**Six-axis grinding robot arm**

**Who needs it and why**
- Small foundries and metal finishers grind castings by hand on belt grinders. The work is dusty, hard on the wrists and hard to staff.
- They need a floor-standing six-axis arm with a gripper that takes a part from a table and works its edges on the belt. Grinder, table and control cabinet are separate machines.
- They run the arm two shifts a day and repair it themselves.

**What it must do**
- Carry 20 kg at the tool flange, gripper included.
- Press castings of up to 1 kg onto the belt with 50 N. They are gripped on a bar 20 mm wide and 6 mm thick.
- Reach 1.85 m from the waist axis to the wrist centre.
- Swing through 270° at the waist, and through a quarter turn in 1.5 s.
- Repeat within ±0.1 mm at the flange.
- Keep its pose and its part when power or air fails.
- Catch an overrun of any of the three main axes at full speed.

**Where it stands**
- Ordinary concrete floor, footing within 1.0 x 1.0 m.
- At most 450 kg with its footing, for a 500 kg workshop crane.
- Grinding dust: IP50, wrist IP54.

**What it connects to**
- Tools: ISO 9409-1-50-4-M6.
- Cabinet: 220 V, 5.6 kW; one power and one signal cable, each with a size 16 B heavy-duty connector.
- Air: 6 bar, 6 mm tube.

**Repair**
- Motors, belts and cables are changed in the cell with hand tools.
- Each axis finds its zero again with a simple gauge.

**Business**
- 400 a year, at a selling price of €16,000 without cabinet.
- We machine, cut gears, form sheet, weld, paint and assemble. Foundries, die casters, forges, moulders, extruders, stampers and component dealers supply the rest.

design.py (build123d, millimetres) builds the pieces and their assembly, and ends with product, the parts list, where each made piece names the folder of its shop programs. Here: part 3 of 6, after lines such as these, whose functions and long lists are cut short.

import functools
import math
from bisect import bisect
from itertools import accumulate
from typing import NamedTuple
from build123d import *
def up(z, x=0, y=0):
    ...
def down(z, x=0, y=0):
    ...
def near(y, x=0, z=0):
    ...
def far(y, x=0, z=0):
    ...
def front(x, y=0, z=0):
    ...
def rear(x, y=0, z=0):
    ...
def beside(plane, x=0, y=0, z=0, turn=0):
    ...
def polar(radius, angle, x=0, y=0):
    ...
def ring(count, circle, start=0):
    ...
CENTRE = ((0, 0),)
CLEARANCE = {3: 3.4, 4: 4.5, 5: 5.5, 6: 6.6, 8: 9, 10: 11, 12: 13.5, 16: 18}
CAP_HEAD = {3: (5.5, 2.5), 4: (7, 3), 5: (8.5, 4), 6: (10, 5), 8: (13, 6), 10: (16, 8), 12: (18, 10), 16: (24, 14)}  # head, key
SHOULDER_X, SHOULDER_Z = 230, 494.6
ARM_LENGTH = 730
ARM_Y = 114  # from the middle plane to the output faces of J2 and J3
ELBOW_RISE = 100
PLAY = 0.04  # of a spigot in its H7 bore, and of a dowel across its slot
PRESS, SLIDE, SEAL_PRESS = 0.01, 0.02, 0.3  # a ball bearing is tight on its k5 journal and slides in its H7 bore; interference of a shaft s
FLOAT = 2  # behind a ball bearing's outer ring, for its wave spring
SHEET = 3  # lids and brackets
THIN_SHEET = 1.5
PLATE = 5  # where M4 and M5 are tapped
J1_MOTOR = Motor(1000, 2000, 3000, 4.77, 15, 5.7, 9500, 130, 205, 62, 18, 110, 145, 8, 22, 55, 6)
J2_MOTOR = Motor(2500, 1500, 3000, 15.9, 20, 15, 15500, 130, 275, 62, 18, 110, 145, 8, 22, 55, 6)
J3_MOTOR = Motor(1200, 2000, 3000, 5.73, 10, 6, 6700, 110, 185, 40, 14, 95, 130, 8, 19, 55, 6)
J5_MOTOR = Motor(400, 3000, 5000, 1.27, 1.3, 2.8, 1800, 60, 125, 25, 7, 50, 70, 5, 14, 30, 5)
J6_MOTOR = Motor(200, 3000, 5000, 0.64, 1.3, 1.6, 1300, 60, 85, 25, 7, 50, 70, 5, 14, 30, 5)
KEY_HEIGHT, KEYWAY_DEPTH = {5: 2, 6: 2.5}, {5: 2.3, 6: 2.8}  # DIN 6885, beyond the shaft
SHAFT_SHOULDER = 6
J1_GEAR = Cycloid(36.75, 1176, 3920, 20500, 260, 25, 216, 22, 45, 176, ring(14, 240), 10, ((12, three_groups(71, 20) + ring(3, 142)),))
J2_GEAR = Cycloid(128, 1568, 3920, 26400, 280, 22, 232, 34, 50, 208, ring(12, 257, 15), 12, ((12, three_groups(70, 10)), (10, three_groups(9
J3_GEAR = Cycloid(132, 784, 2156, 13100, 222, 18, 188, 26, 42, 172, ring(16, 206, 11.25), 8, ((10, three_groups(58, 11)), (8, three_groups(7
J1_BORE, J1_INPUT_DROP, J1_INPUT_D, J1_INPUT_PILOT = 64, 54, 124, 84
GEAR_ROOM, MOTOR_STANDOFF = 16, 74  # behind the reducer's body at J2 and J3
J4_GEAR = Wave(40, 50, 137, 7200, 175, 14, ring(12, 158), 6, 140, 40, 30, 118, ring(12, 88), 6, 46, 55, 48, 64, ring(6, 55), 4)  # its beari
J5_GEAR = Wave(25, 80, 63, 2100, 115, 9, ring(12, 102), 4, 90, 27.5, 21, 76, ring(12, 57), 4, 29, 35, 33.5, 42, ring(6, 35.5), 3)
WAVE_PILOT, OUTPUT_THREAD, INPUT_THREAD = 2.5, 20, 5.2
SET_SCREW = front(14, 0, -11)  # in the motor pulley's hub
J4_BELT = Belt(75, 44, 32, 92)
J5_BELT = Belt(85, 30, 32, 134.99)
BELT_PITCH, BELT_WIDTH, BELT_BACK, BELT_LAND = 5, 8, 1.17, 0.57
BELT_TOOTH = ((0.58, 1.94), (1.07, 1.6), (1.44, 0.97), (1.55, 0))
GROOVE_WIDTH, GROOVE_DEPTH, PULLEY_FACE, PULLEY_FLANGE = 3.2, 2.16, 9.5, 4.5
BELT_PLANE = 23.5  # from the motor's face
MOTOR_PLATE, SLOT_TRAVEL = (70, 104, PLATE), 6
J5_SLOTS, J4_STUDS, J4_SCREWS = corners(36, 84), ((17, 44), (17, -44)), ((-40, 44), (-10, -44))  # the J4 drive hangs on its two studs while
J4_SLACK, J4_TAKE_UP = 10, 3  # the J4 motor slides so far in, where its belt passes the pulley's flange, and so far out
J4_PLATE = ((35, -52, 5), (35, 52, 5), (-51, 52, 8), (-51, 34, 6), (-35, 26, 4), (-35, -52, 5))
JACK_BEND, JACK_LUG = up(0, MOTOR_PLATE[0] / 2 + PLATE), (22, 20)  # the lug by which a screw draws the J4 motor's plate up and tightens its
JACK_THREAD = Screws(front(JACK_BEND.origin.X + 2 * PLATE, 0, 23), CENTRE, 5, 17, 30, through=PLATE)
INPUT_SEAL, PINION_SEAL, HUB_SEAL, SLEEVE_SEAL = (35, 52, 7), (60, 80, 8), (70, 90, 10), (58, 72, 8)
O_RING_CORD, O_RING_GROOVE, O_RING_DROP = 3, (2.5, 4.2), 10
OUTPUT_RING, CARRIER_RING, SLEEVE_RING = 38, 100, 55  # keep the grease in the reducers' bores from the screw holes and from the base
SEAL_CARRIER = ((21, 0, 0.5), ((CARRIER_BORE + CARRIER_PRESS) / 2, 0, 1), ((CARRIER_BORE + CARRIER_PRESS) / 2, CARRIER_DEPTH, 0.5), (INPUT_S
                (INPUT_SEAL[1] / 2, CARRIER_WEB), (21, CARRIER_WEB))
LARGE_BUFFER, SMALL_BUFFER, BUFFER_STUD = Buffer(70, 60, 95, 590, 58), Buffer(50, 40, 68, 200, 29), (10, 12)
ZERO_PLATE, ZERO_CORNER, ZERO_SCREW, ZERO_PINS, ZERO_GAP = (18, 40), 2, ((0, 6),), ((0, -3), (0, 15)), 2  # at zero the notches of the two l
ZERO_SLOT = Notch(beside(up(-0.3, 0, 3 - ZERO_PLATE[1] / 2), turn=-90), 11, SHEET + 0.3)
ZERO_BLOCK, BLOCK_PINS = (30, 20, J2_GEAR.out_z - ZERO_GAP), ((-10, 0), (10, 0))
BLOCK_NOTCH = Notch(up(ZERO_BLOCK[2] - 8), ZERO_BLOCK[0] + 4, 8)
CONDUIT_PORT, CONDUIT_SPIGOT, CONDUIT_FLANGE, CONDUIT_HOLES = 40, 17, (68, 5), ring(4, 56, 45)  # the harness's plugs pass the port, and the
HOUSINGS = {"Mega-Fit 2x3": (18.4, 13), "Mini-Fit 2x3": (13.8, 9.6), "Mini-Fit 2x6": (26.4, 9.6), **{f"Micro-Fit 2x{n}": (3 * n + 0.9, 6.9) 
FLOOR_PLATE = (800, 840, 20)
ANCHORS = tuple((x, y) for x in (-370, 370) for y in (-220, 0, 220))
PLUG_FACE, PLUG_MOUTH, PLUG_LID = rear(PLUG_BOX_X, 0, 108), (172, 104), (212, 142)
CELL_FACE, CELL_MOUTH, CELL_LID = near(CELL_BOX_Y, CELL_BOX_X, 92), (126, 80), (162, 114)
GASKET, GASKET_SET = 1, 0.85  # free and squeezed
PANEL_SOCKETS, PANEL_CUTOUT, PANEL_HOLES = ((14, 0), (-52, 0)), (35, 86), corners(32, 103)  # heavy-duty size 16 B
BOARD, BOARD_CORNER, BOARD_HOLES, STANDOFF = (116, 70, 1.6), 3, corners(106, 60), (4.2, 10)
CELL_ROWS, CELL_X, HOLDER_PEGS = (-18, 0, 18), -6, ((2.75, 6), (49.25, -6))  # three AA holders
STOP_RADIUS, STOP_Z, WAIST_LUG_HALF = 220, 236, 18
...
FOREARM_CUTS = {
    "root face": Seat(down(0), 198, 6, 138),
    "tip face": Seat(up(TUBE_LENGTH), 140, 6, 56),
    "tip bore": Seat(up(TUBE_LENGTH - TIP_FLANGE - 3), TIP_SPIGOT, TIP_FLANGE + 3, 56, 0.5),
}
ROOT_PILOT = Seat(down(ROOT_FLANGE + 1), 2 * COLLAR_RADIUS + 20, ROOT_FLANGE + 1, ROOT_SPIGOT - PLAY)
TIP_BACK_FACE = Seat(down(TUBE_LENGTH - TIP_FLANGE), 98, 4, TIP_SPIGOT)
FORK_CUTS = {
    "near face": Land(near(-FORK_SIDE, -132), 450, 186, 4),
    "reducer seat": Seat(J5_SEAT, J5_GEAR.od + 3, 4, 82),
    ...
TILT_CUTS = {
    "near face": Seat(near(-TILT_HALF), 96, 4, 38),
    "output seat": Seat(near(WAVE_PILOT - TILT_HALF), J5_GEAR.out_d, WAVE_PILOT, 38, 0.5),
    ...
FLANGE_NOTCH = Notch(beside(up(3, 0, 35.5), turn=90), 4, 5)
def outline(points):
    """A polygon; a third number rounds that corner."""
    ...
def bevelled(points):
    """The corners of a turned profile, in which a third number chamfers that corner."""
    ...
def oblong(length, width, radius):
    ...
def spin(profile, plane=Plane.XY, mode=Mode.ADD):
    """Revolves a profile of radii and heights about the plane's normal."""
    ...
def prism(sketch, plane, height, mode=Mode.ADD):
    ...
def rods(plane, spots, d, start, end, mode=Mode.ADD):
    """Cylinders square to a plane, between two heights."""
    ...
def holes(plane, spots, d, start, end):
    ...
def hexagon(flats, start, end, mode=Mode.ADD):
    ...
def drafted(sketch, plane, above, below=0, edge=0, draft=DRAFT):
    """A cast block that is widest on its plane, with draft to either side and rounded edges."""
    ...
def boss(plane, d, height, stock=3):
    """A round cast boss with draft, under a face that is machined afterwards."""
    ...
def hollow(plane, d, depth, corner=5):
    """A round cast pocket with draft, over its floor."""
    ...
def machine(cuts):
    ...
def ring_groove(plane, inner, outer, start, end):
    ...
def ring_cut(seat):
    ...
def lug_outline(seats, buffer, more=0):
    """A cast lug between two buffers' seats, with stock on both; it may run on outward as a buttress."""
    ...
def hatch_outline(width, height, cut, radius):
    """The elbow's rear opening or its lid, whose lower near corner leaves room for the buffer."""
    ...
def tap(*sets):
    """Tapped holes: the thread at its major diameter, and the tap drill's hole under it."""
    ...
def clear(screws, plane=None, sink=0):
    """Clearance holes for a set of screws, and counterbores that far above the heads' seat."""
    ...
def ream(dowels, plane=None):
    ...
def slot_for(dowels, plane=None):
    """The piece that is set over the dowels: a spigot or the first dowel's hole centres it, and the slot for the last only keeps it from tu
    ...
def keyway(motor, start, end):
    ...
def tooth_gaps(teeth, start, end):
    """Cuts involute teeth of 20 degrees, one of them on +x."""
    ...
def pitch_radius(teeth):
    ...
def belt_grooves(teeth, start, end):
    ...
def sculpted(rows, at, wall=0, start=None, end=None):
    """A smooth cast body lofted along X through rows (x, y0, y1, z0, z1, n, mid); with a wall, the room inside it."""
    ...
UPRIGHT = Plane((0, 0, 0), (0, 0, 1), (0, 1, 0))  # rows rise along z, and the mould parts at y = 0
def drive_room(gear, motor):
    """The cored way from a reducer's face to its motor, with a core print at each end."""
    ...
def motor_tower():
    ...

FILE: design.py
def turret_blank():
    shoulder = near(0, SHOULDER_X, SHOULDER_Z)
    with BuildPart() as blank:
        add(sculpted(TURRET_NECK, UPRIGHT, **NECK_ENDS))
        for side, lug in J2_LUGS.items():
            add(drafted(outline([(x, side * y, r) for x, y, r in J2_LUG[::side]]), lug, J2_LUG_HEIGHT, 9, 4))
        hollow(J2_UNIT.offset(2), 2 * SHOULDER_BOSS[1][0] + 14, 70, 3)
        hollow(J2_FACE.offset(2), J2_MOTOR.circle + 42, 70, 3)
        spin(SHOULDER_BOSS, far(0, SHOULDER_X, SHOULDER_Z))
        spin(TURRET_DISC)
        add(motor_tower())
        add(drafted(outline(WAIST_LUG), near(0), WAIST_LUG_HALF, WAIST_LUG_HALF, 3))
        for scoop in WAIST_SCOOPS:
            hollow(scoop, LARGE_BUFFER.room, 100, 10)
        add(drafted(oblong(44, 28, 6), beside(shoulder, 152), 3 - J2_MARK.origin.Y, 8, 3))
        add(drafted(oblong(HATCH_LID[0] + 8, HATCH_LID[1] + 16, 16), beside(TURRET_HATCH, 0, 4, -100), 103, edge=3))
        boss(TURRET_GLAND, CONDUIT_FLANGE[0] + 2, 70)
        add(drafted(oblong(26, 38, 6), beside(J1_MARK, 0, 6, -17), 20))
    return blank.part


def turret_core():
    with BuildPart() as core:
        add(sculpted(TURRET_NECK, UPRIGHT, TURRET_WALL, **NECK_ENDS))
        spin(WAIST_ROOF, mode=Mode.SUBTRACT)
        spin(((0, -130), (172, -130), (172, -52, 8), (146, -48, 6), (146, 2, 10), (106, 10, 8), (106, 130), (0, 130)), far(0, SHOULDER_X, SHOULDER_Z), Mode.SUBTRACT)
        for clip in (TURRET_CLIP, SHOULDER_CLIP):
            holes(clip, CENTRE, 20, -70, 3)
        holes(near(0, STOP_RADIUS, STOP_Z), CENTRE, WAIST_LUG_BACK, -120, 120)
        for scoop in WAIST_SCOOPS[1::2]:
            holes(scoop, CENTRE, WAIST_LUG_BACK - 10, -15, 110)
        prism(oblong(*WAIST_LUG_RIB, 8), up(STOP_Z, STOP_RADIUS - WAIST_LUG_RIB[0] / 2), 48, Mode.SUBTRACT)
        spin(WAIST_ROOM)
        spin(PINION_ROOM, J1_FACE)
        prism(oblong(*HATCH_MOUTH, 14), TURRET_HATCH.offset(-75), 85)
        prism(oblong(30, HATCH_LID[1], 4), beside(RACK_LEDGE, 6, 0, -18), 21, Mode.SUBTRACT)
        spin(((0, -68), (25, -68, 8), (25, -CONDUIT_SPIGOT, 4), (CONDUIT_PORT / 2 - 3, -CONDUIT_SPIGOT), (CONDUIT_PORT / 2 - 3, 10), (0, 10)), TURRET_GLAND)
    return core.part


def shoulder_core():
    with BuildPart() as core:
        spin(drive_room(J2_GEAR, J2_MOTOR), J2_UNIT)
    return core.part


def make_turret():
    with BuildPart() as turret:
        add(turret_blank())
        add([turret_core(), shoulder_core()], mode=Mode.SUBTRACT)
        machine(TURRET_CUTS)
        ring_cut(SKIRT_GROOVE)
        tap(*[SCREWS[f"{name} screw"] for name in ("J1 case", "J1 motor", "J2 case", "J2 motor", "Turret lid", "Plug bracket", "Shoulder gland", "J1 mark", "J2 mark")])
        tap(PORTS["J1 grease plug"], PORTS["J2 grease plug"], clip_thread(TURRET_CLIP), clip_thread(SHOULDER_CLIP))
        ream(MARK_DOWELS)
        ream(BLOCK_DOWELS)
    return turret.part


def arm_outline(z, inset, flank):
    """Two round bosses, joined by hollow flanks that run into them without a break."""
    lower, upper = (r - inset for r in ARM_BOSSES)
    x = (ARM_LENGTH ** 2 + (flank + lower) ** 2 - (flank + upper) ** 2) / (2 * ARM_LENGTH)
    y = math.sqrt((flank + lower) ** 2 - x ** 2)
    a, b = Vector(x, y) * (lower / (flank + lower)), Vector(ARM_LENGTH, 0) + Vector(x - ARM_LENGTH, y) * (upper / (flank + upper))
    with BuildSketch(up(z)) as sketch:
        with BuildLine():
            ThreePointArc((a.X, -a.Y), (-lower, 0), a)
            ThreePointArc(a, (x, y - flank), b)
            ThreePointArc(b, (ARM_LENGTH + upper, 0), (b.X, -b.Y))
            ThreePointArc((b.X, -b.Y), (x, flank - y), (a.X, -a.Y))
        make_face()
    return sketch.sketch

def upper_arm_blank():
    with BuildPart() as blank:
        loft([arm_outline(*row) for row in ARM_OUTER])
        loft([arm_outline(*row) for row in ARM_INNER])
        for x, gear in ((0, J2_GEAR), (ARM_LENGTH, J3_GEAR)):
            boss(down(-ARM_PAD, x), gear.out_d + 28, ARM_PAD + 2)
        add(drafted(lug_outline(SHOULDER_STOP, LARGE_BUFFER, 14), up(2), 0, LARGE_BUFFER.lug + 2))
        add(drafted(lug_outline(ELBOW_STOP, SMALL_BUFFER), up(ARM_PARTING), 4, ARM_PARTING + SMALL_BUFFER.lug))
    return blank.part


def upper_arm_core():
    with BuildPart() as core:
        extrude(arm_outline(ARM_WALL, ARM_WALL + 1, 2150), ARM_THICKNESS - 2 * ARM_WALL, dir=(0, 0, 1))
        holes(Plane.XY, CENTRE, 2 * (ARM_BOSSES[0] - 10), 0, ARM_THICKNESS)
        holes(up(0, ARM_LENGTH), CENTRE, 2 * (ARM_BOSSES[1] - 8), 0, ARM_THICKNESS)
        fillet(core.edges().filter_by(Axis.Z), 12)
        fillet([edge for face in core.faces().filter_by(Plane.XY) for edge in face.edges()], 10)
        for x, length in LUG_PADS:
            prism(oblong(length, 2 * ARM_BOSSES[0], 8), up(0, x), 2 * ARM_WALL, Mode.SUBTRACT)
        for x, y in LUG_RIBS:
            prism(oblong(LUG_PADS[0][1], ARM_WALL, 5), up(0, x, y), ARM_THICKNESS, Mode.SUBTRACT)
        prism(oblong(*ARM_WINDOW[:2], 18), front(60, 0, ARM_WINDOW[2]), ARM_LENGTH - 120)
        for x, r in zip((0, ARM_LENGTH), ARM_RECESSES):
            spin(((0, ARM_FLOOR + 3), (r - 3, ARM_FLOOR + 3, 6), (r, ARM_THICKNESS - 4), (r + 3, ARM_THICKNESS), (r + 1, ARM_THICKNESS + 25), (0, ARM_THICKNESS + 25)), up(0, x))
    return core.part


def make_upper_arm():
    with BuildPart() as arm:
        add(upper_arm_blank())
        add(upper_arm_core(), mode=Mode.SUBTRACT)
        machine(ARM_CUTS)
        for name in ("J2 inner screw", "J2 outer screw", "J3 inner screw", "J3 outer screw"):
            clear(SCREWS[name])
        for groove in OUTPUT_GROOVES:
            ring_cut(groove)
        tap(PORTS["Arm grease plug"], SCREWS["Clip bracket screw"], *map(buffer_thread, SHOULDER_STOP + ELBOW_STOP[1:]))
        slot_for(J2_DOWEL)
        slot_for(J3_DOWEL)
    return arm.part


def elbow_blank():
    with BuildPart() as blank:
        add(drafted(outline(ELBOW_SIDE), near(0), ELBOW_HALF, ELBOW_HALF, 16))
        spin(ELBOW_NOSE, front(0, 0, ELBOW_RISE))
        for x, z, length, height in STRIKE_PADS:
            add(drafted(oblong(length, height, 7), near(0, x, z), ARM_Y - 4, 6, 2))
        add(drafted(oblong(BELT_LID[0] + 4, BELT_LID[1] + 4, 10), BELT_HATCH.offset(-22), 25))
        hollow(J3_UNIT.offset(2), J3_GEAR.od + 6, 40, 2)
        spin(ELBOW_HUB, far(0))
        hollow(J3_FACE.offset(3), 162, 80, 2)
        boss(ELBOW_GLAND, 70, 8)
    return blank.part


def elbow_core():
    with BuildPart() as core:
        add(drafted(outline(ELBOW_ROOM), near(0), ELBOW_HALF - ELBOW_WALL, ELBOW_HALF - ELBOW_WALL, 8, 0.5))
        prism(hatch_outline(*ELBOW_MOUTH), ELBOW_HATCH.offset(-30), 45)
        prism(oblong(*BELT_MOUTH, 8), BELT_HATCH.offset(-22), 32)
        spin(((0, -110), (128, -110), (128, -60, 6), (112, -56, 4), (112, -18, 8), (70, -12, 8), (70, 12, 6), (94, 18, 6), (94, 110), (0, 110)), far(0), Mode.SUBTRACT)
        for posts in (SCREWS["J4 plate screw"], PORTS["J4 plate stud"], SCREWS["Bracket screw"]):
            holes(posts.plane, posts.spots, 17, -45, 3)
        prism(oblong(20, 44, 9.5), beside(ELBOW_CLIP, 0, -12, -24), 27, Mode.SUBTRACT)
        holes(REAR_BUFFER_SEAT, CENTRE, SMALL_BUFFER.d, -32, 0)
        prism(oblong(70, 60, 8), up(LOWER_STRIKE[1], LOWER_STRIKE[0], REAR_BUFFER_SEAT.origin.Y), 24, Mode.SUBTRACT)  # backs the lower striking face
        for peg in (TIE_PEG, J3_PEG):
            holes(peg, CENTRE, TIE_PEG_D, -50, 0)
        rods(J4_UNIT, CENTRE, J4_GEAR.body - 7, -36, 15)
        rods(ELBOW_GLAND, CENTRE, CONDUIT_PORT - 6, -CONDUIT_SPIGOT - 2, 10)
    return core.part


def elbow_drive_core():
    with BuildPart() as core:
        spin(drive_room(J3_GEAR, J3_MOTOR), J3_UNIT)
    return core.part


def make_elbow_housing():
    with BuildPart() as elbow:
        add(elbow_blank())
        add([elbow_core(), elbow_drive_core()], mode=Mode.SUBTRACT)
        machine(ELBOW_CUTS)
        tap(*[SCREWS[f"{name} screw"] for name in ("J3 case", "J3 motor", "J4 case", "J4 plate", "Bracket", "Elbow lid", "Belt lid", "Elbow gland")])
        clear(SCREWS["Jack screw"])
        tap(*[PORTS[name] for name in ("J3 grease plug", "Elbow power gland", "Elbow gland", "J4 plate stud", "Eye bolt", "Elbow blanking screw")])
        tap(buffer_thread(REAR_BUFFER_SEAT), clip_thread(ELBOW_CLIP))
    return elbow.part


def forearm_blank():
    with BuildPart() as blank:
        spin(FOREARM)
    return blank.part


def forearm_core():
    with BuildPart() as core:
        spin(FOREARM_ROOM)
    return core.part


def make_forearm():
    with BuildPart() as forearm:
        add(forearm_blank())
        add(forearm_core(), mode=Mode.SUBTRACT)
        machine({**FOREARM_CUTS, "back face": TIP_BACK_FACE})
        ring_cut(ROOT_PILOT)
        ring_cut(ROOT_GROOVE)
        clear(SCREWS["Forearm screw"], Plane.XY)
        holes(Plane.XY, SCREWS["Forearm screw"].spots, ACCESS_D, COLLAR_RIM, ACCESS_END)
        clear(SCREWS["Fork screw"], down(TUBE_LENGTH))
        ream(ROOT_DOWEL, Plane.XY)
        ream(TIP_DOWEL, down(TUBE_LENGTH))
    return forearm.part


def forearm_shoulder():
    """The forearm's outside, about the axis of one of its screws."""
    return Pos(-math.hypot(*SCREWS["Forearm screw"].spots[0]), 0) * forearm_blank()


def make_access_plug():
    (start, end), r = ACCESS_PLUG, ACCESS_D / 2 + 0.05
    with BuildPart() as plug:
        spin(((0, start), (r, start + 0.3, 1.5), (r, end), (0, end + 0.3)))
        add(forearm_shoulder(), mode=Mode.INTERSECT)
        pocket = drafted(oblong(*PLUG_POCKET, 2), beside(front(-r, 0, start + PLUG_WALL + PLUG_POCKET[0] / 2), turn=90), 2 * r - PLUG_WALL, edge=1, draft=2)
        add(pocket & Pos(-PLUG_WALL, 0) * forearm_shoulder(), mode=Mode.SUBTRACT)
    return plug.part


def cover_outline(grow=0):
    """The outline of the fork's side: arcs on the middle line, joined by tangents."""
    circles = [(x, r + grow) for x, r in COVER_CIRCLES]
    first, second = (math.degrees(math.acos((r1 - r0) / (x0 - x1))) for (x0, r0), (x1, r1) in zip(circles, circles[1:]))
    head, waist, tail = (functools.partial(polar, r, x=x) for x, r in circles)
    with BuildSketch() as sketch:
        with BuildLine():
            ThreePointArc(head(-first), head(0), head(first))
            ThreePointArc(tail(second), tail(180), tail(-second))
            for side in (1, -1):
                Line(head(side * first), waist(side * first))
                ThreePointArc(waist(side * first), waist(side * (first + second) / 2), waist(side * second))
                Line(waist(side * second), tail(side * second))
        make_face()
    return sketch.sketch


def fork_blank():
    with BuildPart() as blank:
        add(drafted(cover_outline(3), near(0), FORK_SIDE + 3, FORK_SIDE + 3))
        add(sculpted(FORK_NECK, far(0)))
        add(drafted(oblong(34, 24, 6), near(0, HOSE_OUTLETS.origin.X, HOSE_OUTLETS.origin.Z - 8), 10, 54, 3))
        for seat in (J5_SEAT, CAP_SEAT):
            hollow(seat.offset(3), J5_GEAR.od + 7, 30, 2)
    return blank.part


def fork_core():
    with BuildPart() as core:
        add(sculpted(FORK_ROOM, far(0), start=(6, "flat"), end=(14, "flat")))
        holes(FORK_CLIP, CENTRE, 20, -80, 3)
        rods(rear(FORK_REAR), CENTRE, LINER_SEAT - 6, -30, 20)
        prism(oblong(*MOTOR_WINDOW, 6), J5_FACE.offset(-25), 35)
        prism(oblong(*WIRE_WINDOW, 24), far(FORK_SIDE - 40, WIRE_WINDOW_X), 50)
    return core.part


def fork_gap_core():
    """The room between the cheeks, with a rounded crotch, and the two bores."""
    with BuildPart() as core:
        prism(outline(((110, -110), (110, 110), (FORK_CROTCH - 30, 110), (FORK_CROTCH, 62, 30), (FORK_CROTCH, -62, 30), (FORK_CROTCH - 30, -110))), near(FORK_GAP), 2 * FORK_GAP)
        rods(near(0), CENTRE, J5_GEAR.body - 6, -CAP_SEAT.origin.Y - 3, 3 - J5_SEAT.origin.Y)
    return core.part


def make_wrist_fork():
    with BuildPart() as fork:
        add(fork_blank())
        add([fork_core(), fork_gap_core()], mode=Mode.SUBTRACT)
        machine(FORK_CUTS)
        spin((((TIP_SPIGOT - PLAY) / 2, 0), (75, 0), (75, SPIGOT_LENGTH), ((TIP_SPIGOT - PLAY) / 2, SPIGOT_LENGTH)), rear(FORK_REAR), Mode.SUBTRACT)
        tap(*[SCREWS[name] for name in ("Fork screw", "J5 case screw", "J5 plate screw", "Bearing cap screw", "Near cover screw", "Far cover screw")])
        tap(PORTS["Hose gland"], clip_thread(FORK_CLIP), clip_thread(CHEEK_CLIP))
        ream(TIP_DOWEL)
    return fork.part


def side_cover_blank():
    return drafted(cover_outline(), up(-3), COVER_DEPTH + 3, edge=COVER_EDGE, draft=COVER_DRAFT)


def cover_lugs(z):
    """For each screw, the middle of the lug that joins it to the cover's wall."""
    angles = [math.degrees(math.atan2(y, x - min(max(x, COVER_CIRCLES[-1][0]), 0))) for x, y in COVER_HOLES]
    return [beside(up(z, *polar(COVER_LUG[0] / 2 - COVER_LUG[1] / 2, angle, *hole)), turn=angle) for hole, angle in zip(COVER_HOLES, angles)]


def side_cover_core():
    with BuildPart() as core:
        add(drafted(cover_outline(-COVER_WALL), up(-3), COVER_DEPTH - COVER_WALL + 3, edge=COVER_EDGE - COVER_WALL, draft=COVER_DRAFT))
        for lug in cover_lugs(COVER_DEPTH):
            add(drafted(oblong(*COVER_LUG), lug, 0, COVER_DEPTH + 4), mode=Mode.SUBTRACT)
    return core.part


def make_side_cover():
    with BuildPart() as cover:
        add(side_cover_blank())
        add(side_cover_core(), mode=Mode.SUBTRACT)
        split(bisect_by=Plane.XY)
        clear(SCREWS["Near cover screw"]._replace(grip=COVER_GRIP), Plane.XY, COVER_DEPTH)
    return cover.part


def tilt_blank():
    with BuildPart() as blank:
        add(sculpted(TILT_BODY, far(0)))
        spin(TILT_RIM, front(0))
        for side in (near(-TILT_HALF), far(TILT_HALF)):
            boss(side, 88, 22)
    return blank.part


def tilt_core():
    with BuildPart() as core:
        prism(oblong(*TILT_ROOM, 12), J6_FACE.offset(2), J6_FACE.origin.X - TILT_REAR.origin.X + 15)
        spin(((0, 50), (22, 50), (22, 82), (34, 82, 4), (34, TILT_NOSE + 15), (0, TILT_NOSE + 15)), front(0))
        rods(near(0), CENTRE, 40, 0, TILT_HALF + 10)
        rods(far(0), CENTRE, TRUNNION_BORE - 6, 0, TILT_HALF + 10)
    return core.part


def make_tilt_housing():
    with BuildPart() as housing:
        add(tilt_blank())
        add(tilt_core(), mode=Mode.SUBTRACT)
        machine(TILT_CUTS)
        clear(SCREWS["J5 output screw"])
        tap(*[SCREWS[name] for name in ("Trunnion screw", "J6 case screw", "J6 motor screw", "Tilt lid screw")])
    return housing.part


# ---------------------------------------------------------------- turned pieces
def make_cable_sleeve():
    with BuildPart() as sleeve:
        spin(bevelled(SLEEVE))
        ring_groove(Plane.XY, SLEEVE_RING, SLEEVE_SEAT, *SLEEVE_GROOVE)
        clear(SCREWS["Sleeve screw"], down(0))
    return sleeve.part


def make_centre_gear():
    with BuildPart() as gear:
        spin(bevelled(CENTRE_GEAR))
        clear(SCREWS["Centre gear screw"], Plane.XY, 10)
        tooth_gaps(CENTRE_TEETH, -1, CENTRE_FACE + 1)
    return gear.part


def make_pinion():
    with BuildPart() as pinion:
        spin(bevelled(PINION))
        keyway(J1_MOTOR, 0, PINION_HUB)
        tooth_gaps(PINION_TEETH, PINION_LENGTH - PINION_FACE - 1, PINION_LENGTH + 1)
    return pinion.part


def pulley_profile(gear, belt):
    tip, shoulder = round(pitch_radius(belt.driven) - BELT_LAND, 2), PULLEY_FLANGE - WAVE_PILOT
    return ((gear.bore / 2, 0), (gear.in_d / 2, 0), (gear.in_d / 2, -WAVE_PILOT, 0.3), (tip + 3, -WAVE_PILOT, 0.3), (tip + 3, shoulder, 0.5), (tip, shoulder),
            (tip, shoulder + PULLEY_FACE, 0.3), (gear.bore / 2, shoulder + PULLEY_FACE, 0.3))


def reducer_pulley(gear, belt, screws):
    with BuildPart() as pulley:
        spin(bevelled(pulley_profile(gear, belt)))
        belt_grooves(belt.driven, PULLEY_FLANGE - WAVE_PILOT, screws.grip)
        clear(screws, Plane.XY)
    return pulley.part


def make_j4_pulley():
    return reducer_pulley(J4_GEAR, J4_BELT, SCREWS["J4 pulley screw"])


def make_j5_pulley():
    return reducer_pulley(J5_GEAR, J5_BELT, SCREWS["J5 pulley screw"])


def make_collar():
    with BuildPart() as collar:
        spin(bevelled(COLLAR))
        clear(SCREWS["Collar screw"], Plane.XY)
        machine({"screw seat": COLLAR_SCREW_SEAT, "J4 notch": COLLAR_NOTCH})
        tap(*COLLAR_THREADS)
        ream(ROOT_DOWEL, up(COLLAR_LENGTH))
    return collar.part


def make_roll_tube():
    with BuildPart() as tube:
        spin(bevelled(ROLL_TUBE))
        clear(SCREWS["Roll tube screw"], Plane.XY)
    return tube.part


def make_forearm_liner():
    with BuildPart() as liner:
        spin(bevelled(LINER))
    return liner.part


def make_seal_carrier():
    with BuildPart() as carrier:
        spin(bevelled(SEAL_CARRIER))
    return carrier.part


def make_trunnion():
    with BuildPart() as trunnion:
        spin(bevelled(TRUNNION))
        clear(SCREWS["Trunnion screw"], Plane.XY)
        tap(CARRIER_THREADS)
    return trunnion.part


def make_bearing_cap():
    with BuildPart() as cap:
        spin(bevelled(BEARING_CAP))
        clear(SCREWS["Bearing cap screw"], Plane.XY)
    return cap.part


def make_j6_hub():
    with BuildPart() as hub:
        spin(bevelled(J6_HUB))
        keyway(J6_MOTOR, 0, J6_HUB_LENGTH)
        clear(SCREWS["J6 hub screw"], Plane.XY, 10)
    return hub.part


def make_tool_flange():
    with BuildPart() as flange:
        spin(bevelled(TOOL_FLANGE))
        clear(SCREWS["Tool flange screw"], Plane.XY, 10)
        tap(SCREWS["Spacer screw"]._replace(plane=up(FLANGE_THICKNESS)))
        ream(TOOL_DOWEL, up(FLANGE_THICKNESS))
        machine({"J6 notch": FLANGE_NOTCH})
    return flange.part


def make_gripper_spacer():
    with BuildPart() as spacer:
        spin(bevelled(SPACER))
        clear(SCREWS["Spacer screw"], sink=SPACER_LENGTH)
        tap(SCREWS["Gripper plate screw"])
        ream(TOOL_DOWEL)
        ream(PLATE_DOWEL)
    return spacer.part


def make_gripper_plate():
    with BuildPart() as plate:
        spin(bevelled(GRIPPER_PLATE))
        clear(SCREWS["Gripper plate screw"], Plane.XY)
        clear(SCREWS["Gripper screw"], down(GRIPPER_PLATE_THICKNESS), 10)
        slot_for(PLATE_DOWEL, Plane.XY)
        slot_for(GRIPPER_DOWELS, up(GRIPPER_PLATE_THICKNESS))
    return plate.part


def make_zero_block():
    with BuildPart() as block:
        Box(*ZERO_BLOCK, align=(Align.CENTER, Align.CENTER, Align.MIN))
        clear(SCREWS["J2 mark screw"], Plane.XY, ZERO_BLOCK[2])
        slot_for(BLOCK_DOWELS, Plane.XY)
        machine({"J2 notch": BLOCK_NOTCH})
    return block.part


def make_jaw():
    floor, half, depth = JAW_NEST.plane.origin.Y, JAW_NEST.width / 2, JAW_NEST.height
    nest = ((floor, NEST_Z - half), (floor, NEST_Z + half), (floor - depth, NEST_Z + half + depth), (floor - depth, NEST_Z - half - depth))
    with BuildPart() as jaw:
        prism(outline(JAW), front(-JAW_WIDTH / 2), JAW_WIDTH)
        prism(outline(nest), front(-JAW_WIDTH / 2), JAW_WIDTH, Mode.SUBTRACT)
        clear(SCREWS["Jaw screw"], far(JAW[0][0]))
    return jaw.part


# ---------------------------------------------------------------- plate and sheet
def make_floor_plate():
    with BuildPart() as plate:
        prism(oblong(*FLOOR_PLATE[:2], 6), down(0), FLOOR_PLATE[2])
        holes(down(0), ANCHORS, CLEARANCE[16], 0, FLOOR_PLATE[2])
        tap(SCREWS["Foot bolt"])
        holes(BASE_DOWELS.plane, BASE_DOWELS.spots, BASE_DOWELS.d, -FLOOR_PLATE[2], 0)
    return plate.part


def lid(size, screws, thickness=SHEET, corner=8):
    prism(oblong(*size, corner), Plane.XY, thickness)
    holes(Plane.XY, screws.spots, CLEARANCE[screws.size], 0, thickness)

def make_connector_plate():
    with BuildPart() as plate:
        lid(PLUG_LID, SCREWS["Connector plate screw"], PLATE)
        for x, y in PANEL_SOCKETS:
            prism(oblong(*PANEL_CUTOUT, 2), up(0, x, y), PLATE, Mode.SUBTRACT)
        tap(*PANEL_THREADS)
    return plate.part


def lid_gasket(size, screws, mouth, radius, corner=8):
    with BuildPart() as gasket:
        lid(size, screws, GASKET, corner)
        prism(oblong(*mouth, radius), Plane.XY, GASKET, Mode.SUBTRACT)
    return gasket.part


def make_connector_gasket():
    return lid_gasket(PLUG_LID, SCREWS["Connector plate screw"], PLUG_MOUTH, 12)


def make_battery_gasket():
    return lid_gasket(CELL_LID, SCREWS["Battery lid screw"], CELL_MOUTH, 10)


def make_turret_gasket():
    return lid_gasket(HATCH_LID, SCREWS["Turret lid screw"], HATCH_MOUTH, 14)


def make_elbow_gasket():
    with BuildPart() as gasket:
        prism(hatch_outline(*ELBOW_LID), Plane.XY, GASKET)
        prism(hatch_outline(*ELBOW_MOUTH), Plane.XY, GASKET, Mode.SUBTRACT)
        clear(SCREWS["Elbow lid screw"], Plane.XY)
    return gasket.part


def make_belt_gasket():
    return lid_gasket(BELT_LID, SCREWS["Belt lid screw"], BELT_MOUTH, 8)


def make_tilt_gasket():
    return lid_gasket(TILT_LID, SCREWS["Tilt lid screw"], TILT_ROOM, 12, corner=18)


def make_battery_lid():
    with BuildPart() as plate:
        lid(CELL_LID, SCREWS["Battery lid screw"])
        holes(Plane.XY, BOARD_HOLES, STANDOFF[0], 0, SHEET)
    return plate.part


def make_battery_board():
    with BuildPart() as board:
        prism(oblong(*BOARD[:2], BOARD_CORNER), Plane.XY, BOARD[2])
        holes(Plane.XY, BOARD_HOLES, 3.2, 0, BOARD[2])
        for y in CELL_ROWS:
            holes(up(0, CELL_X, y), HOLDER_PEGS, 2.65, 0, BOARD[2])
    return board.part


def make_turret_lid():
    with BuildPart() as plate:
        lid(HATCH_LID, SCREWS["Turret lid screw"])
        for glands in (PORTS["Power gland"], PORTS["Signal gland"]):
            holes(Plane.XY, glands.spots, glands.size + 0.3, 0, SHEET)
    return plate.part


def make_elbow_lid():
    with BuildPart() as plate:
        prism(hatch_outline(*ELBOW_LID), Plane.XY, PLATE)
        clear(SCREWS["Elbow lid screw"], Plane.XY)
        tap(*ELBOW_LID_THREADS)
    return plate.part


def make_belt_lid():
    with BuildPart() as plate:
        lid(BELT_LID, SCREWS["Belt lid screw"])
    return plate.part


def make_lead_carrier():
    with BuildPart() as plate:
        prism(outline(LEAD_CARRIER), Plane.XY, THIN_SHEET)
        holes(Plane.XY, CENTRE, 37, 0, THIN_SHEET)
        for side in (-1, 1):
            prism(oblong(2.5, 6, 1), up(0, CARRIER_TIE + 5 * side), THIN_SHEET, Mode.SUBTRACT)
        clear(SCREWS["Carrier screw"], Plane.XY)
    return plate.part


def make_tilt_lid():
    with BuildPart() as plate:
        lid(TILT_LID, SCREWS["Tilt lid screw"], corner=18)
    return plate.part


def make_zero_plate():
    with BuildPart() as plate:
        lid(ZERO_PLATE, SCREWS["J1 mark screw"], corner=ZERO_CORNER)
        slot_for(MARK_DOWELS, Plane.XY)
        machine({"J1 notch": ZERO_SLOT})
    return plate.part


def motor_plate_face(shape, slots, travel):
    with BuildSketch() as face:
        add(shape)
        Circle(J5_MOTOR.pilot / 2 + 0.15, mode=Mode.SUBTRACT)
        with Locations(*slots):
            SlotCenterToCenter(travel, CLEARANCE[5], mode=Mode.SUBTRACT)
    return face.sketch


def j4_plate_face():
    return motor_plate_face(outline(J4_PLATE), [(x + (J4_SLACK - J4_TAKE_UP) / 2, y) for x, y in J4_STUDS + J4_SCREWS], J4_SLACK + J4_TAKE_UP)


def make_motor_plate():
    with BuildPart() as plate:
        prism(motor_plate_face(oblong(*MOTOR_PLATE[:2], 5), J5_SLOTS, SLOT_TRAVEL), Plane.XY, PLATE)
        tap(MOTOR_THREADS)
    return plate.part


def make_j4_motor_plate():
    with BuildPart() as plate:
        prism(j4_plate_face(), Plane.XY, PLATE)
        with Locations(JACK_BEND.origin):
            Box(PLATE, JACK_LUG[1], PLATE, align=(Align.MAX, Align.CENTER, Align.MIN))
        bent_leg(JACK_BEND, PLATE, 90, *JACK_LUG)
        tap(MOTOR_THREADS, JACK_THREAD)
    return plate.part


def make_cover_gasket():
    with BuildPart() as gasket:
        with BuildSketch():
            add(cover_outline())
            add(cover_outline(-7), mode=Mode.SUBTRACT)
            with Locations(*[lug.location for lug in cover_lugs(0)]):
                RectangleRounded(*COVER_LUG)
            add(cover_outline(), mode=Mode.INTERSECT)
        extrude(amount=GASKET)
        holes(Plane.XY, COVER_HOLES, CLEARANCE[4], 0, GASKET)
    return gasket.part


def bent_leg(plane, thickness, angle, length, width):
    """A bend of one thickness' radius and the leg beyond it. The flat ends at the plane's origin, heading along its x."""
    with BuildSketch() as sketch:
        with BuildLine():
            outer = CenterArc((0, 2 * thickness), 2 * thickness, -90, angle)
            inner = CenterArc((0, 2 * thickness), thickness, -90, angle)
            way = Vector(polar(length, angle))
            Polyline(outer @ 1, outer @ 1 + way, inner @ 1 + way, inner @ 1)
            Line(outer @ 0, inner @ 0)
        make_face()
    prism(sketch.sketch, Plane(plane.location * near(width / 2).location), width)


def make_clip_bracket():
    with BuildPart() as bracket:
        Box(RAMP_FOOT, RAMP_WIDTH, SHEET, align=(Align.MAX, Align.CENTER, Align.MIN))
        bent_leg(Plane.XY, SHEET, RAMP_ANGLE, RAMP_LENGTH, RAMP_WIDTH)
        holes(Plane.XY, RAMP_HOLES, CLEARANCE[5], 0, SHEET)
        holes(RAMP_CLIP, CENTRE, CLEARANCE[5], -SHEET, 0)
    return bracket.part


def make_cable_bracket():
    with BuildPart() as bracket:
        prism(outline(BRACKET_OUTLINE), Plane.XY, PLATE)
        bent_leg(up(0, BRACKET_SIDE, BRACKET_DROP), PLATE, 90, BRACKET_REACH, BRACKET_TONGUE)
        holes(Plane.XY, BRACKET_HOLES, CLEARANCE[5], 0, PLATE)
        tap(TONGUE_THREAD)
    return bracket.part


def rack_face():
    """The panel of the plug bracket. The sockets of the waist's harness snap into its windows."""
    with BuildSketch() as face:
        Rectangle(*RACK[:2], align=(Align.MIN, Align.CENTER))
        fillet(face.vertices().group_by(Axis.X)[0], 5)
        for pair in TURRET_PAIRS.values():
            with Locations(pair.plane.origin):
                RectangleRounded(*[size + RACK_PLAY for size in HOUSINGS[pair.housing]], 0.4, mode=Mode.SUBTRACT)
        with Locations(RACK_UNION):
            Circle(7.15, mode=Mode.SUBTRACT)
    return face.sketch


def make_plug_bracket():
    length, width, thickness = RACK
    with BuildPart() as bracket:
        prism(rack_face(), Plane.XY, thickness)
        bent_leg(up(0, length), thickness, 90, RACK_FOOT, width)
        clear(seen_from(PLUG_RACK, SCREWS["Plug bracket screw"]))
    return bracket.part


def box_corners(ends, sides):
    """The outline of the valve box, anticlockwise from the foot of its front wall, and set in so far at its ends and sides."""
    length, height, _ = VALVE_BOX
    slant = math.radians(BOX_SLANT)
    half, drop = height / 2 - sides, ends * math.tan(slant)
    return (*[(-ends, side * half / math.cos(slant) - drop) for side in (-1, 1)], *[polar(side * half, BOX_SLANT + 90, *polar(ends - length, BOX_SLANT)) for side in (1, -1)])


def turned_over(points):
    return tuple((x, -y) for x, y in points[::-1])


def box_walls(points):
    """For each edge, the middle of its bend's start with x pointing outward, and its length."""
    return [(Plane(((a[0] + b[0]) / 2, (a[1] + b[1]) / 2, 0), (b[1] - a[1], a[0] - b[0], 0), (0, 0, 1)), math.dist(a, b)) for a, b in zip(points, points[1:] + points[:1])]


# The box is a U of floor and ends, and its lid a U of face and sides.
BOX_FLOOR, BOX_FACE = box_corners(2 * SHEET, THIN_SHEET + BOX_GAP), turned_over(box_corners(0, 2 * THIN_SHEET))
BOX_ENDS, BOX_SIDES = box_walls(BOX_FLOOR)[::2], box_walls(BOX_FACE)[1::2]


def box_wall_holes():
    """Wall, place along it, height and size: screws and glands in the front wall, and the driver's way through the rear one."""
    (front_wall, _), (rear_wall, _) = BOX_ENDS
    rise = ELBOW_HATCH.origin.Z - BOX_FOOT.origin.Z
    wanted = [(front_wall, spot, CLEARANCE[4]) for spot in BOX_HOLES] + [(front_wall, BOX_PORT, BOX_PORT_D)] + [(rear_wall, spot, DRIVER_HOLE) for spot in BOX_HOLES]
    return [(wall, (rise - v - wall.origin.Y) / wall.y_dir.Y, BOX_FOOT.origin.Y - u, d) for wall, (u, v), d in wanted]


def make_valve_box():
    with BuildPart() as box:
        prism(outline(BOX_FLOOR), Plane.XY, SHEET)
        for plane, width in BOX_ENDS:
            bent_leg(plane, SHEET, 90, VALVE_BOX[2] - 2 * SHEET - BOX_GAP, width)
        for wall, along, height, d in box_wall_holes():
            holes(Plane(wall.location * front(0).location), [(along, height)], d, 0, 3 * SHEET)
        holes(Plane.XY, BOX_POSTS, CLEARANCE[4], 0, SHEET)
        tap(VALVE_THREADS)
    return box.part


def box_lid_face():
    width, height, pitch, count = VENT
    with BuildSketch() as face:
        add(outline(BOX_FACE))
        with Locations(*[Rot(0, 0, -BOX_SLANT) * Pos(-14 - pitch * k, -y) for y in VENT_ROWS for k in range(count)]):
            SlotOverall(height, width, rotation=90, mode=Mode.SUBTRACT)
        with Locations(Rot(0, 0, -BOX_SLANT) * Pos(END_VENT_X, 0)):
            SlotOverall(*END_VENT, rotation=90, mode=Mode.SUBTRACT)
        with Locations(*turned_over(BOX_POSTS)):
            Circle(CLEARANCE[4] / 2, mode=Mode.SUBTRACT)
    return face.sketch


def make_valve_box_lid():
    with BuildPart() as cover:
        prism(box_lid_face(), Plane.XY, THIN_SHEET)
        for plane, width in BOX_SIDES:
            bent_leg(plane, THIN_SHEET, 90, VALVE_BOX[2] - THIN_SHEET, width - 1)
    return cover.part


def workpiece():
    with BuildPart() as work:
        prism(outline(WORKPIECE), Plane.XY, WORK_THICKNESS)
        prism(outline(WORK_WINDOW), Plane.XY, WORK_THICKNESS, Mode.SUBTRACT)
    return work.part


# ---------------------------------------------------------------- bought drives
def servo_case(motor):
    half, tail = motor.frame / 2, -motor.body - motor.cap
    corner, small = motor.circle / 2 + motor.screw + 0.5, motor.frame == 60
    with BuildPart() as case:
        with BuildSketch(up(-motor.body)):
            Rectangle(motor.frame, motor.frame)
            Circle(corner, mode=Mode.INTERSECT)
        extrude(amount=motor.body)
        holes(Plane.XY, ring(4, 2 * corner, 45), 4 * motor.screw + 2, -motor.body, -motor.flange)
        for share in (0.2, 0.62):  # the seams of end bell, stator and brake
            prism(oblong(200, 200, 1) - oblong(motor.frame - 1.6, motor.frame - 1.6, 1), up(-share * motor.body), 1.2, Mode.SUBTRACT)
        spin(((0, tail), (0.62 * half + 4, tail, 4), (0.62 * half + 6, -motor.body), (0, -motor.body)))
        spin(bevelled(((0, 0), ((motor.pilot - PLAY) / 2, 0), ((motor.pilot - PLAY) / 2, 3 if small else 5, 0.5), (0, 3 if small else 5))))
        for socket in motor.sockets:
            if small:
                prism(oblong(18, 14, 1), socket.offset(-5), 5)
            else:
                prism(oblong(28, 28, 3), socket.offset(-19), 5)
                rods(socket, CENTRE, 23, -15, 0)
        holes(Plane.XY, motor.spots, CLEARANCE[motor.screw], -motor.flange, 0)
        spin(rotor_profile(motor, 0.04), mode=Mode.SUBTRACT)
    return case.part


def rotor_profile(motor, gap=0):
    """Journals, magnet drum, brake disc and encoder disc"""
    journal, drum, body, side = motor.shaft / 2 + 3 + gap, 0.27 * motor.frame + 10 * gap, motor.body, 2 * gap
    discs = ((-body - 10, -body - 8, 0.8 * drum), (-0.86 * body, -0.82 * body, 1.1 * drum), (-0.62 * body, -0.2 * body, drum))
    steps = [point for low, high, r in discs for point in ((journal, low - side), (r, low - side), (r, high + side), (journal, high + side))]
    return ((0, -body - 14 - side), (journal, -body - 14 - side), *steps, (journal, SHAFT_SHOULDER), (0, SHAFT_SHOULDER))


def servo_rotor(motor):
    with BuildPart() as rotor:
        spin(rotor_profile(motor))
        spin(bevelled(((0, 0), (motor.shaft / 2 - 0.01, 0), (motor.shaft / 2 - 0.01, motor.reach, 0.5), (0, motor.reach))))
        with Locations((0, 0, SHAFT_SHOULDER + 4)):
            Box(motor.shaft / 2 + KEY_HEIGHT[motor.key], motor.key - 0.02, motor.reach - SHAFT_SHOULDER - 6, align=(Align.MIN, Align.CENTER, Align.MIN))
        if motor.frame > 60:
            holes(up(motor.reach), CENTRE, 6, -18, 0)
    return rotor.part


def cycloid_case(gear):
    r, bore, top = (gear.body - PLAY) / 2, (gear.out_d - PLAY) / 2 + 0.05, gear.out_z - 9
    depth, width = O_RING_GROOVE
    groove = ((r, -O_RING_DROP - width / 2), (gear.body / 2 - depth, -O_RING_DROP - width / 2), (gear.body / 2 - depth, width / 2 - O_RING_DROP), (r, width / 2 - O_RING_DROP))
    with BuildPart() as case:
        spin(bevelled(((bore, -gear.depth), (r, -gear.depth, 1), *groove, (r, 0), (gear.od / 2, 0, 0.5), (gear.od / 2, gear.flange, 1), (r, gear.flange), (r, top, 1), (bore, top),
                       (bore, 14), (bore - 6, 14), (bore - 6, -10), (bore, -10))))
        holes(Plane.XY, gear.spots, CLEARANCE[gear.screw], 0, gear.flange)
    return case.part


def cycloid_output(gear, dowel, bore=30, sun=15):
    """The carrier with its discs, and the three cranks with their spur gears."""
    r, low, planet = (gear.out_d - PLAY) / 2, 2 - gear.depth, (gear.body / 2 - 22 - sun) / 2
    with BuildPart() as output:
        spin(bevelled(((bore / 2, low), (r, low), (r, -10.05), (r - 6, -10.05), (r - 6, 14.05), (r, 14.05), (r, gear.out_z, 0.5), (bore / 2, gear.out_z, 0.5))))
        rods(Plane.XY, ring(3, 2 * (sun + planet), 60), 20, -gear.depth - 14, low)
        rods(Plane.XY, ring(3, 2 * (sun + planet), 60), 2 * planet, -gear.depth - 12, -gear.depth - 3)
        for size, spots in gear.outputs:
            holes(up(gear.out_z), spots, size, -OUTPUT_THREAD, 0)
        ream(dowel, up(gear.out_z))
        if gear is J1_GEAR:
            spin(((0, low), (40.04, low), (40.04, -12.05), (46, -12.05), (46, 0.05), (0, 0.05)), mode=Mode.SUBTRACT)
    return output.part


def cycloid_input(gear, motor):
    start = SHAFT_SHOULDER - gear.depth - MOTOR_STANDOFF
    with BuildPart() as shaft:
        spin(bevelled(((motor.shaft / 2, start, 0.5), (INPUT_SEAL[0] / 2, start, 1.5), (INPUT_SEAL[0] / 2, -gear.depth - 14, 1), (14.8, -gear.depth - 14), (14.8, -gear.depth - 1, 0.5),
                       (3.3, -gear.depth - 1), (3.3, start + 50), (motor.shaft / 2, start + 50))))
        holes(Plane.XY, ring(16, 28), 3, -gear.depth - 13, 0)
        keyway(motor, start, start + 49)
    return shaft.part


def waist_input():
    pilot = (J1_INPUT_PILOT - PLAY) / 2
    with BuildPart() as hub:
        spin(((J1_BORE / 2, 0), (45.8, 0), (45.8, -12), (40, -12), (40, -24), (42, -24), (42, 12 - J1_INPUT_DROP), (J1_INPUT_D / 2, 12 - J1_INPUT_DROP), (J1_INPUT_D / 2, -J1_INPUT_DROP),
              (pilot, -J1_INPUT_DROP), (pilot, -J1_INPUT_DROP - 3), (J1_BORE / 2, -J1_INPUT_DROP - 3)))
        holes(up(-J1_INPUT_DROP), SCREWS["Centre gear screw"].spots, 6, 0, 12)
    return hub.part


def wave_housing(gear):
    r, top, seat = (gear.body - PLAY) / 2, gear.out_z - 4, gear.out_d / 2 + 0.03
    with BuildPart() as housing:
        spin(bevelled(((gear.shaft / 2 + 0.04, -gear.depth), (r, -gear.depth, 0.8), (r, 0), (gear.od / 2, 0, 0.3), (gear.od / 2, gear.flange, 0.3), (r, gear.flange), (r, top, 0.8),
                       (seat, top), (seat, 8), (seat + 3, 8), (seat + 3, 2), (gear.shaft / 2 + 0.04, 2), (gear.shaft / 2 + 0.04, -6), (seat - 6, -6), (seat - 6, -18), (gear.shaft / 2 + 0.04, -18))))
        holes(Plane.XY, gear.spots, CLEARANCE[gear.screw], 0, gear.flange)
    return housing.part


def wave_output(gear):
    r = (gear.out_d - PLAY) / 2
    with BuildPart() as output:
        spin(bevelled(((gear.shaft / 2 + 0.45, 2.05), (r + 3, 2.05), (r + 3, 7.95), (r, 7.95), (r, gear.out_z, 0.5), (gear.shaft / 2 + 0.45, gear.out_z))))
        holes(up(gear.out_z), gear.out_spots, gear.out_screw, -2 * gear.out_screw, 0)
    return output.part


def wave_input(gear):
    r, cam, end = gear.shaft / 2, gear.out_d / 2 - 6.3, (gear.in_d - PLAY) / 2
    with BuildPart() as shaft:
        spin(((gear.bore / 2, -gear.in_z), (end, -gear.in_z), (end, -gear.depth - 0.4), (r, -gear.depth - 0.4), (r, -17.9), (cam, -17.9), (cam, -6.1), (r, -6.1), (r, gear.out_z + 1), (gear.bore / 2, gear.out_z + 1)))
        holes(up(-gear.in_z), gear.in_spots, gear.in_screw, 0, INPUT_THREAD)
    return shaft.part


def belt_point(belt, s, out=0):
    """The point s along the belt, clockwise from where it leaves the reducer's pulley, and so far outside the pitch line."""
    r1, r2 = pitch_radius(belt.driven), pitch_radius(belt.driver)
    lean = math.asin((r1 - r2) / belt.centres)
    run, wrap = belt.centres * math.cos(lean), r2 * (math.pi - 2 * lean)
    if s < run:
        return polar(s, -math.degrees(lean), *polar(r1 + out, 90 - math.degrees(lean)))
    if s < run + wrap:
        return polar(r2 + out, 90 - math.degrees(lean + (s - run) / r2), belt.centres)
    if s < 2 * run + wrap:
        return polar(s - run - wrap, 180 + math.degrees(lean), *polar(r2 + out, math.degrees(lean) - 90, belt.centres))
    return polar(r1 + out, math.degrees(lean - (s - 2 * run - wrap) / r1) - 90)


def pulley_turns(belt):
    """The angles at which a belt tooth lies on the reducer's and on the motor's pulley."""
    x1, y1 = belt_point(belt, (belt.teeth - 8.5) * BELT_PITCH)
    x2, y2 = belt_point(belt, (belt.centres // BELT_PITCH + 8.5) * BELT_PITCH)
    return math.degrees(math.atan2(y1, x1)), math.degrees(math.atan2(y2, x2 - belt.centres))


def timing_belt(belt):
    flank = [(u, -BELT_LAND - depth) for u, depth in BELT_TOOTH]
    tooth = [(-u, h) for u, h in flank[::-1]] + flank
    r1, r2 = pitch_radius(belt.driven) + BELT_BACK, pitch_radius(belt.driver) + BELT_BACK
    leave = math.degrees(math.acos((r1 - r2) / belt.centres))
    with BuildPart() as loop:
        with BuildSketch():
            with BuildLine():
                first = CenterArc((0, 0), r1, leave, 360 - 2 * leave)
                second = CenterArc((belt.centres, 0), r2, -leave, 2 * leave)
                Line(first @ 1, second @ 0)
                Line(second @ 1, first @ 0)
            make_face()
            Polygon(*[belt_point(belt, (k + 0.5) * BELT_PITCH + u, h) for k in range(belt.teeth) for u, h in tooth][::-1], align=None, mode=Mode.SUBTRACT)
        extrude(amount=BELT_WIDTH / 2, both=True)
    return loop.part


def motor_pulley():
    tip, face, bore = pitch_radius(J4_BELT.driver) - BELT_LAND, PULLEY_FACE / 2, J5_MOTOR.shaft / 2
    with BuildPart() as pulley:
        spin(((bore, SHAFT_SHOULDER - BELT_PLANE), (14, SHAFT_SHOULDER - BELT_PLANE), (14, -face - 1.5), (tip + 3, -face - 1.5), (tip + 3, -face), (tip, -face), (tip, face),
              (tip + 3, face), (tip + 3, face + 1.5), (bore, face + 1.5)))
        belt_grooves(J4_BELT.driver, -face, face)
        keyway(J5_MOTOR, -BELT_PLANE, BELT_PLANE)
        holes(SET_SCREW, CENTRE, 4, -8, 1)
    return pulley.part


def shaft_seal(bore, outside, width):
    r, room = bore / 2, (outside + SEAL_PRESS - bore) / 2
    shell = ((0.93, 0), (1, 0.1), (1, 0.9), (0.93, 1), (0.76, 1), (0.72, 0.95), (0.72, 0.28))
    lip = ((0.3, 0.28), (0.25, 0.42), (0.3, 0.56), (0.3, 0.76), (0.36, 0.8), (0.36, 0.88), (0.3, 0.95), (0.23, 0.95), (0, 0.72), (0.2, 0.28), (0.22, 0))
    with BuildPart() as seal:
        spin([(r + a * room, b * width) for a, b in shell] + [(r + a * width, b * width) for a, b in lip])
    return seal.part


def bearing_ring(bore, outside, width, outer):
    middle, ball = (bore + outside) / 4, (outside - bore) / 8
    inner_r, outer_r = (middle + 0.6 * ball, outside / 2) if outer else (bore / 2, middle - 0.6 * ball)
    with BuildPart() as race:
        spin(bevelled(((inner_r, 0, 0.3), (outer_r, 0, 0.3), (outer_r, width, 0.3), (inner_r, width, 0.3))))
        with Locations((0, 0, width / 2)):  # the row of balls
            Torus(middle, ball + 0.04 * outer, mode=Mode.SUBTRACT if outer else Mode.ADD)
    return race.part


def wave_spring(bearing, strip=0.5):
    """Presses on a bearing's outer ring, and is drawn 0.2 higher than its room."""
    r = bearing[1] / 2 - 0.3
    crests = [(r * k / 2, (FLOAT + 0.2 - strip) * (k % 2)) for k in range(-2, 3)]
    with BuildPart() as spring:
        with BuildSketch(Plane.XZ):
            with BuildLine():
                for lift in (0, strip):
                    for a, b in zip(crests, crests[1:]):
                        Spline((a[0], a[1] + lift), (b[0], b[1] + lift), tangents=((1, 0), (1, 0)))
                for x in (-r, r):
                    Line((x, 0), (x, strip))
            make_face()
        extrude(amount=r, both=True)
        rods(Plane.XY, CENTRE, 2 * r - 0.2, -1, FLOAT + 1, Mode.INTERSECT)
        holes(Plane.XY, CENTRE, 2 * r - 6, -1, FLOAT + 1)
    return spring.part


def v_ring():
    """Stretched by 7% onto its spigot, with its lip drawn 0.2 into the face on which it runs."""
    r, (height, width) = (WAIST_SPIGOT - SEAL_PRESS) / 2, V_RING
    with BuildPart() as seal:
        spin(((r, 2.2), (r + height, -0.2), (r + height + 0.3, 0.6), (r + 2, 3), (r + height - 1, 3.5), (r + height, width), (r, width)))
    return seal.part


def o_ring_bore(gear):
    return round(gear.body - 2 * O_RING_GROOVE[0])


def o_ring(bore):
    with BuildPart() as seal:
        Torus((bore + O_RING_CORD) / 2, O_RING_CORD / 2)
    return seal.part


# ---------------------------------------------------------------- bought fasteners and fittings
def shank(d, length):
    spin(bevelled(((0, -length), (d / 2, -length, min(0.6, 0.12 * d)), (d / 2, 0), (0, 0))))


@functools.cache
def socket_screw(size, length, head=None, height=None, key=None):
    head, height, key = head or CAP_HEAD[size][0], height or size, key or CAP_HEAD[size][1]
    with BuildPart() as screw:
        shank(size, length)
        spin(bevelled(((0, 0), (head / 2, 0), (head / 2, height, height / 10), (0, height))))
        hexagon(key, height - 0.55 * size, height, Mode.SUBTRACT)
    return screw.part


def set_screw(size, length):
    with BuildPart() as screw:
        shank(size, length)
        hexagon(size / 2, -2.5, 0, Mode.SUBTRACT)
    return screw.part


def bush(bore, outside, length):
    with BuildPart() as part:
        rods(Plane.XY, CENTRE, outside, 0, length)
        holes(Plane.XY, CENTRE, bore, 0, length)
    return part.part


def dowel_pin(dowels):
    r = dowels.d / 2
    with BuildPart() as pin:
        spin(bevelled(((0, 0), (r, 0, r / 5), (r, dowels.length, r / 5), (0, dowels.length))))
    return pin.part


def hexagon_post():
    with BuildPart() as post:
        hexagon(8, 0, BOX_POST)
        holes(Plane.XY, CENTRE, 4, 0, 10)
        holes(up(BOX_POST), CENTRE, 4, -10, 0)
    return post.part


def anchor_bolt():
    with BuildPart() as bolt:
        shank(16, FLOOR_PLATE[2])  # what is in the concrete is left off
        rods(Plane.XY, CENTRE, 34, 0, 3)
        hexagon(24, 3, 16)
    return bolt.part


def eye_bolt():
    with BuildPart() as bolt:
        shank(6, 10)
        spin(((0, 0), (8.5, 0), (8.5, 3), (5, 6), (0, 6)))
        with Locations(near(0, 0, 16).location):
            Torus(11, 3)
    return bolt.part


def lock_nut():
    with BuildPart() as nut:
        hexagon(8, 0, 4.7)
        spin(((0, 4.7), (3.75, 4.7), (3.2, 6.2), (0, 6.2)))
        holes(Plane.XY, CENTRE, 5, 0, 6.2)
    return nut.part


def vent_filter():
    with BuildPart() as mat:
        prism(oblong(*VENT_FILTER[:2], 2), Plane.XY, VENT_FILTER[2])
    return mat.part


def cable_gland(size, flats, height, bore, thread=8):
    with BuildPart() as gland:
        shank(size, thread)
        hexagon(flats, 0, 5)
        hexagon(flats, 9, 0.72 * height)
        spin(((0, 0), (flats / 2 - 0.5, 0), (flats / 2 - 0.5, height, 0.12 * flats), (0, height)))
        holes(Plane.XY, CENTRE, min(bore, size - 5), -thread, height)
        holes(Plane.XY, CENTRE, bore, 4, height)
    return gland.part


def conduit_flange():
    (d, thick), spigot = CONDUIT_FLANGE, CONDUIT_PORT / 2 - 0.15
    with BuildPart() as gland:
        spin(((CONDUIT_OD / 2, -CONDUIT_SPIGOT, 3), (spigot, -CONDUIT_SPIGOT, 1), (spigot, 0), (d / 2, 0), (d / 2, thick, 1.5), (22, thick, 1.5), (21, CONDUIT_TOP, 4), (CONDUIT_OD / 2, CONDUIT_TOP)))
        clear(SCREWS["Elbow gland screw"], Plane.XY)
    return gland.part


def thin_nut(size, flats):
    with BuildPart() as nut:
        hexagon(flats, -4, 0)
        holes(Plane.XY, CENTRE, size, -4, 0)
    return nut.part


def flange_nut():
    with BuildPart() as nut:
        spin(((0, 0), (5.9, 0), (5.9, 1), (4, 1.8), (0, 1.8)))
        hexagon(8, 0, 5)
        holes(Plane.XY, CENTRE, 5, 0, 5)
    return nut.part


def stop_buffer(size):
    with BuildPart() as buffer:
        shank(*BUFFER_STUD)
        spin(((0, 0), (size.d / 2, 0), (size.d / 2, size.height, 4), (0, size.height)))
    return buffer.part


def hole_plug():
    r = DRIVER_HOLE / 2
    with BuildPart() as plug:
        spin(((0, -SHEET - 2.5), (r - 0.8, -SHEET - 2.5), (r + 0.6, -SHEET), (r, -SHEET), (r, 0), (r + 1.5, 0), (r + 1.5, 1.5, 1), (0, 1.5)))
    return plug.part


def clip_eye(plane, bore):
    """The middle of a P-clip's loop; the bundle runs along its y."""
    return beside(plane, -bore / 2 - 9, 0, bore / 2 + 2)


def p_clip(bore):
    x, _, z = clip_eye(Plane.XY, bore).origin
    with BuildPart() as clip:
        with BuildSketch(Plane.XZ):
            Polygon((x, 0), (6, 0), (6, 2), (x, 2), align=None)
            with Locations((x, z)):
                Circle(z - 0.1)
                Circle(bore / 2, mode=Mode.SUBTRACT)
        extrude(amount=6, both=True)
        holes(Plane.XY, CENTRE, 5.3, 0, 2)
    return clip.part


def motor_plug():
    with BuildPart() as plug:
        spin(((11.5, -10), (14, -10, 1), (14, 8, 1), (12, 8), (12, 35, 6), (0, 35), (0, 0), (11.5, 0)))
        spin(((0, 0), (10.5, 0), (10.5, 30), (11.5, 30), (11.5, 42), (7, PLUG_TAIL.origin.X), (0, PLUG_TAIL.origin.X)), front(0, 0, PLUG_TAIL.origin.Z))
    return plug.part
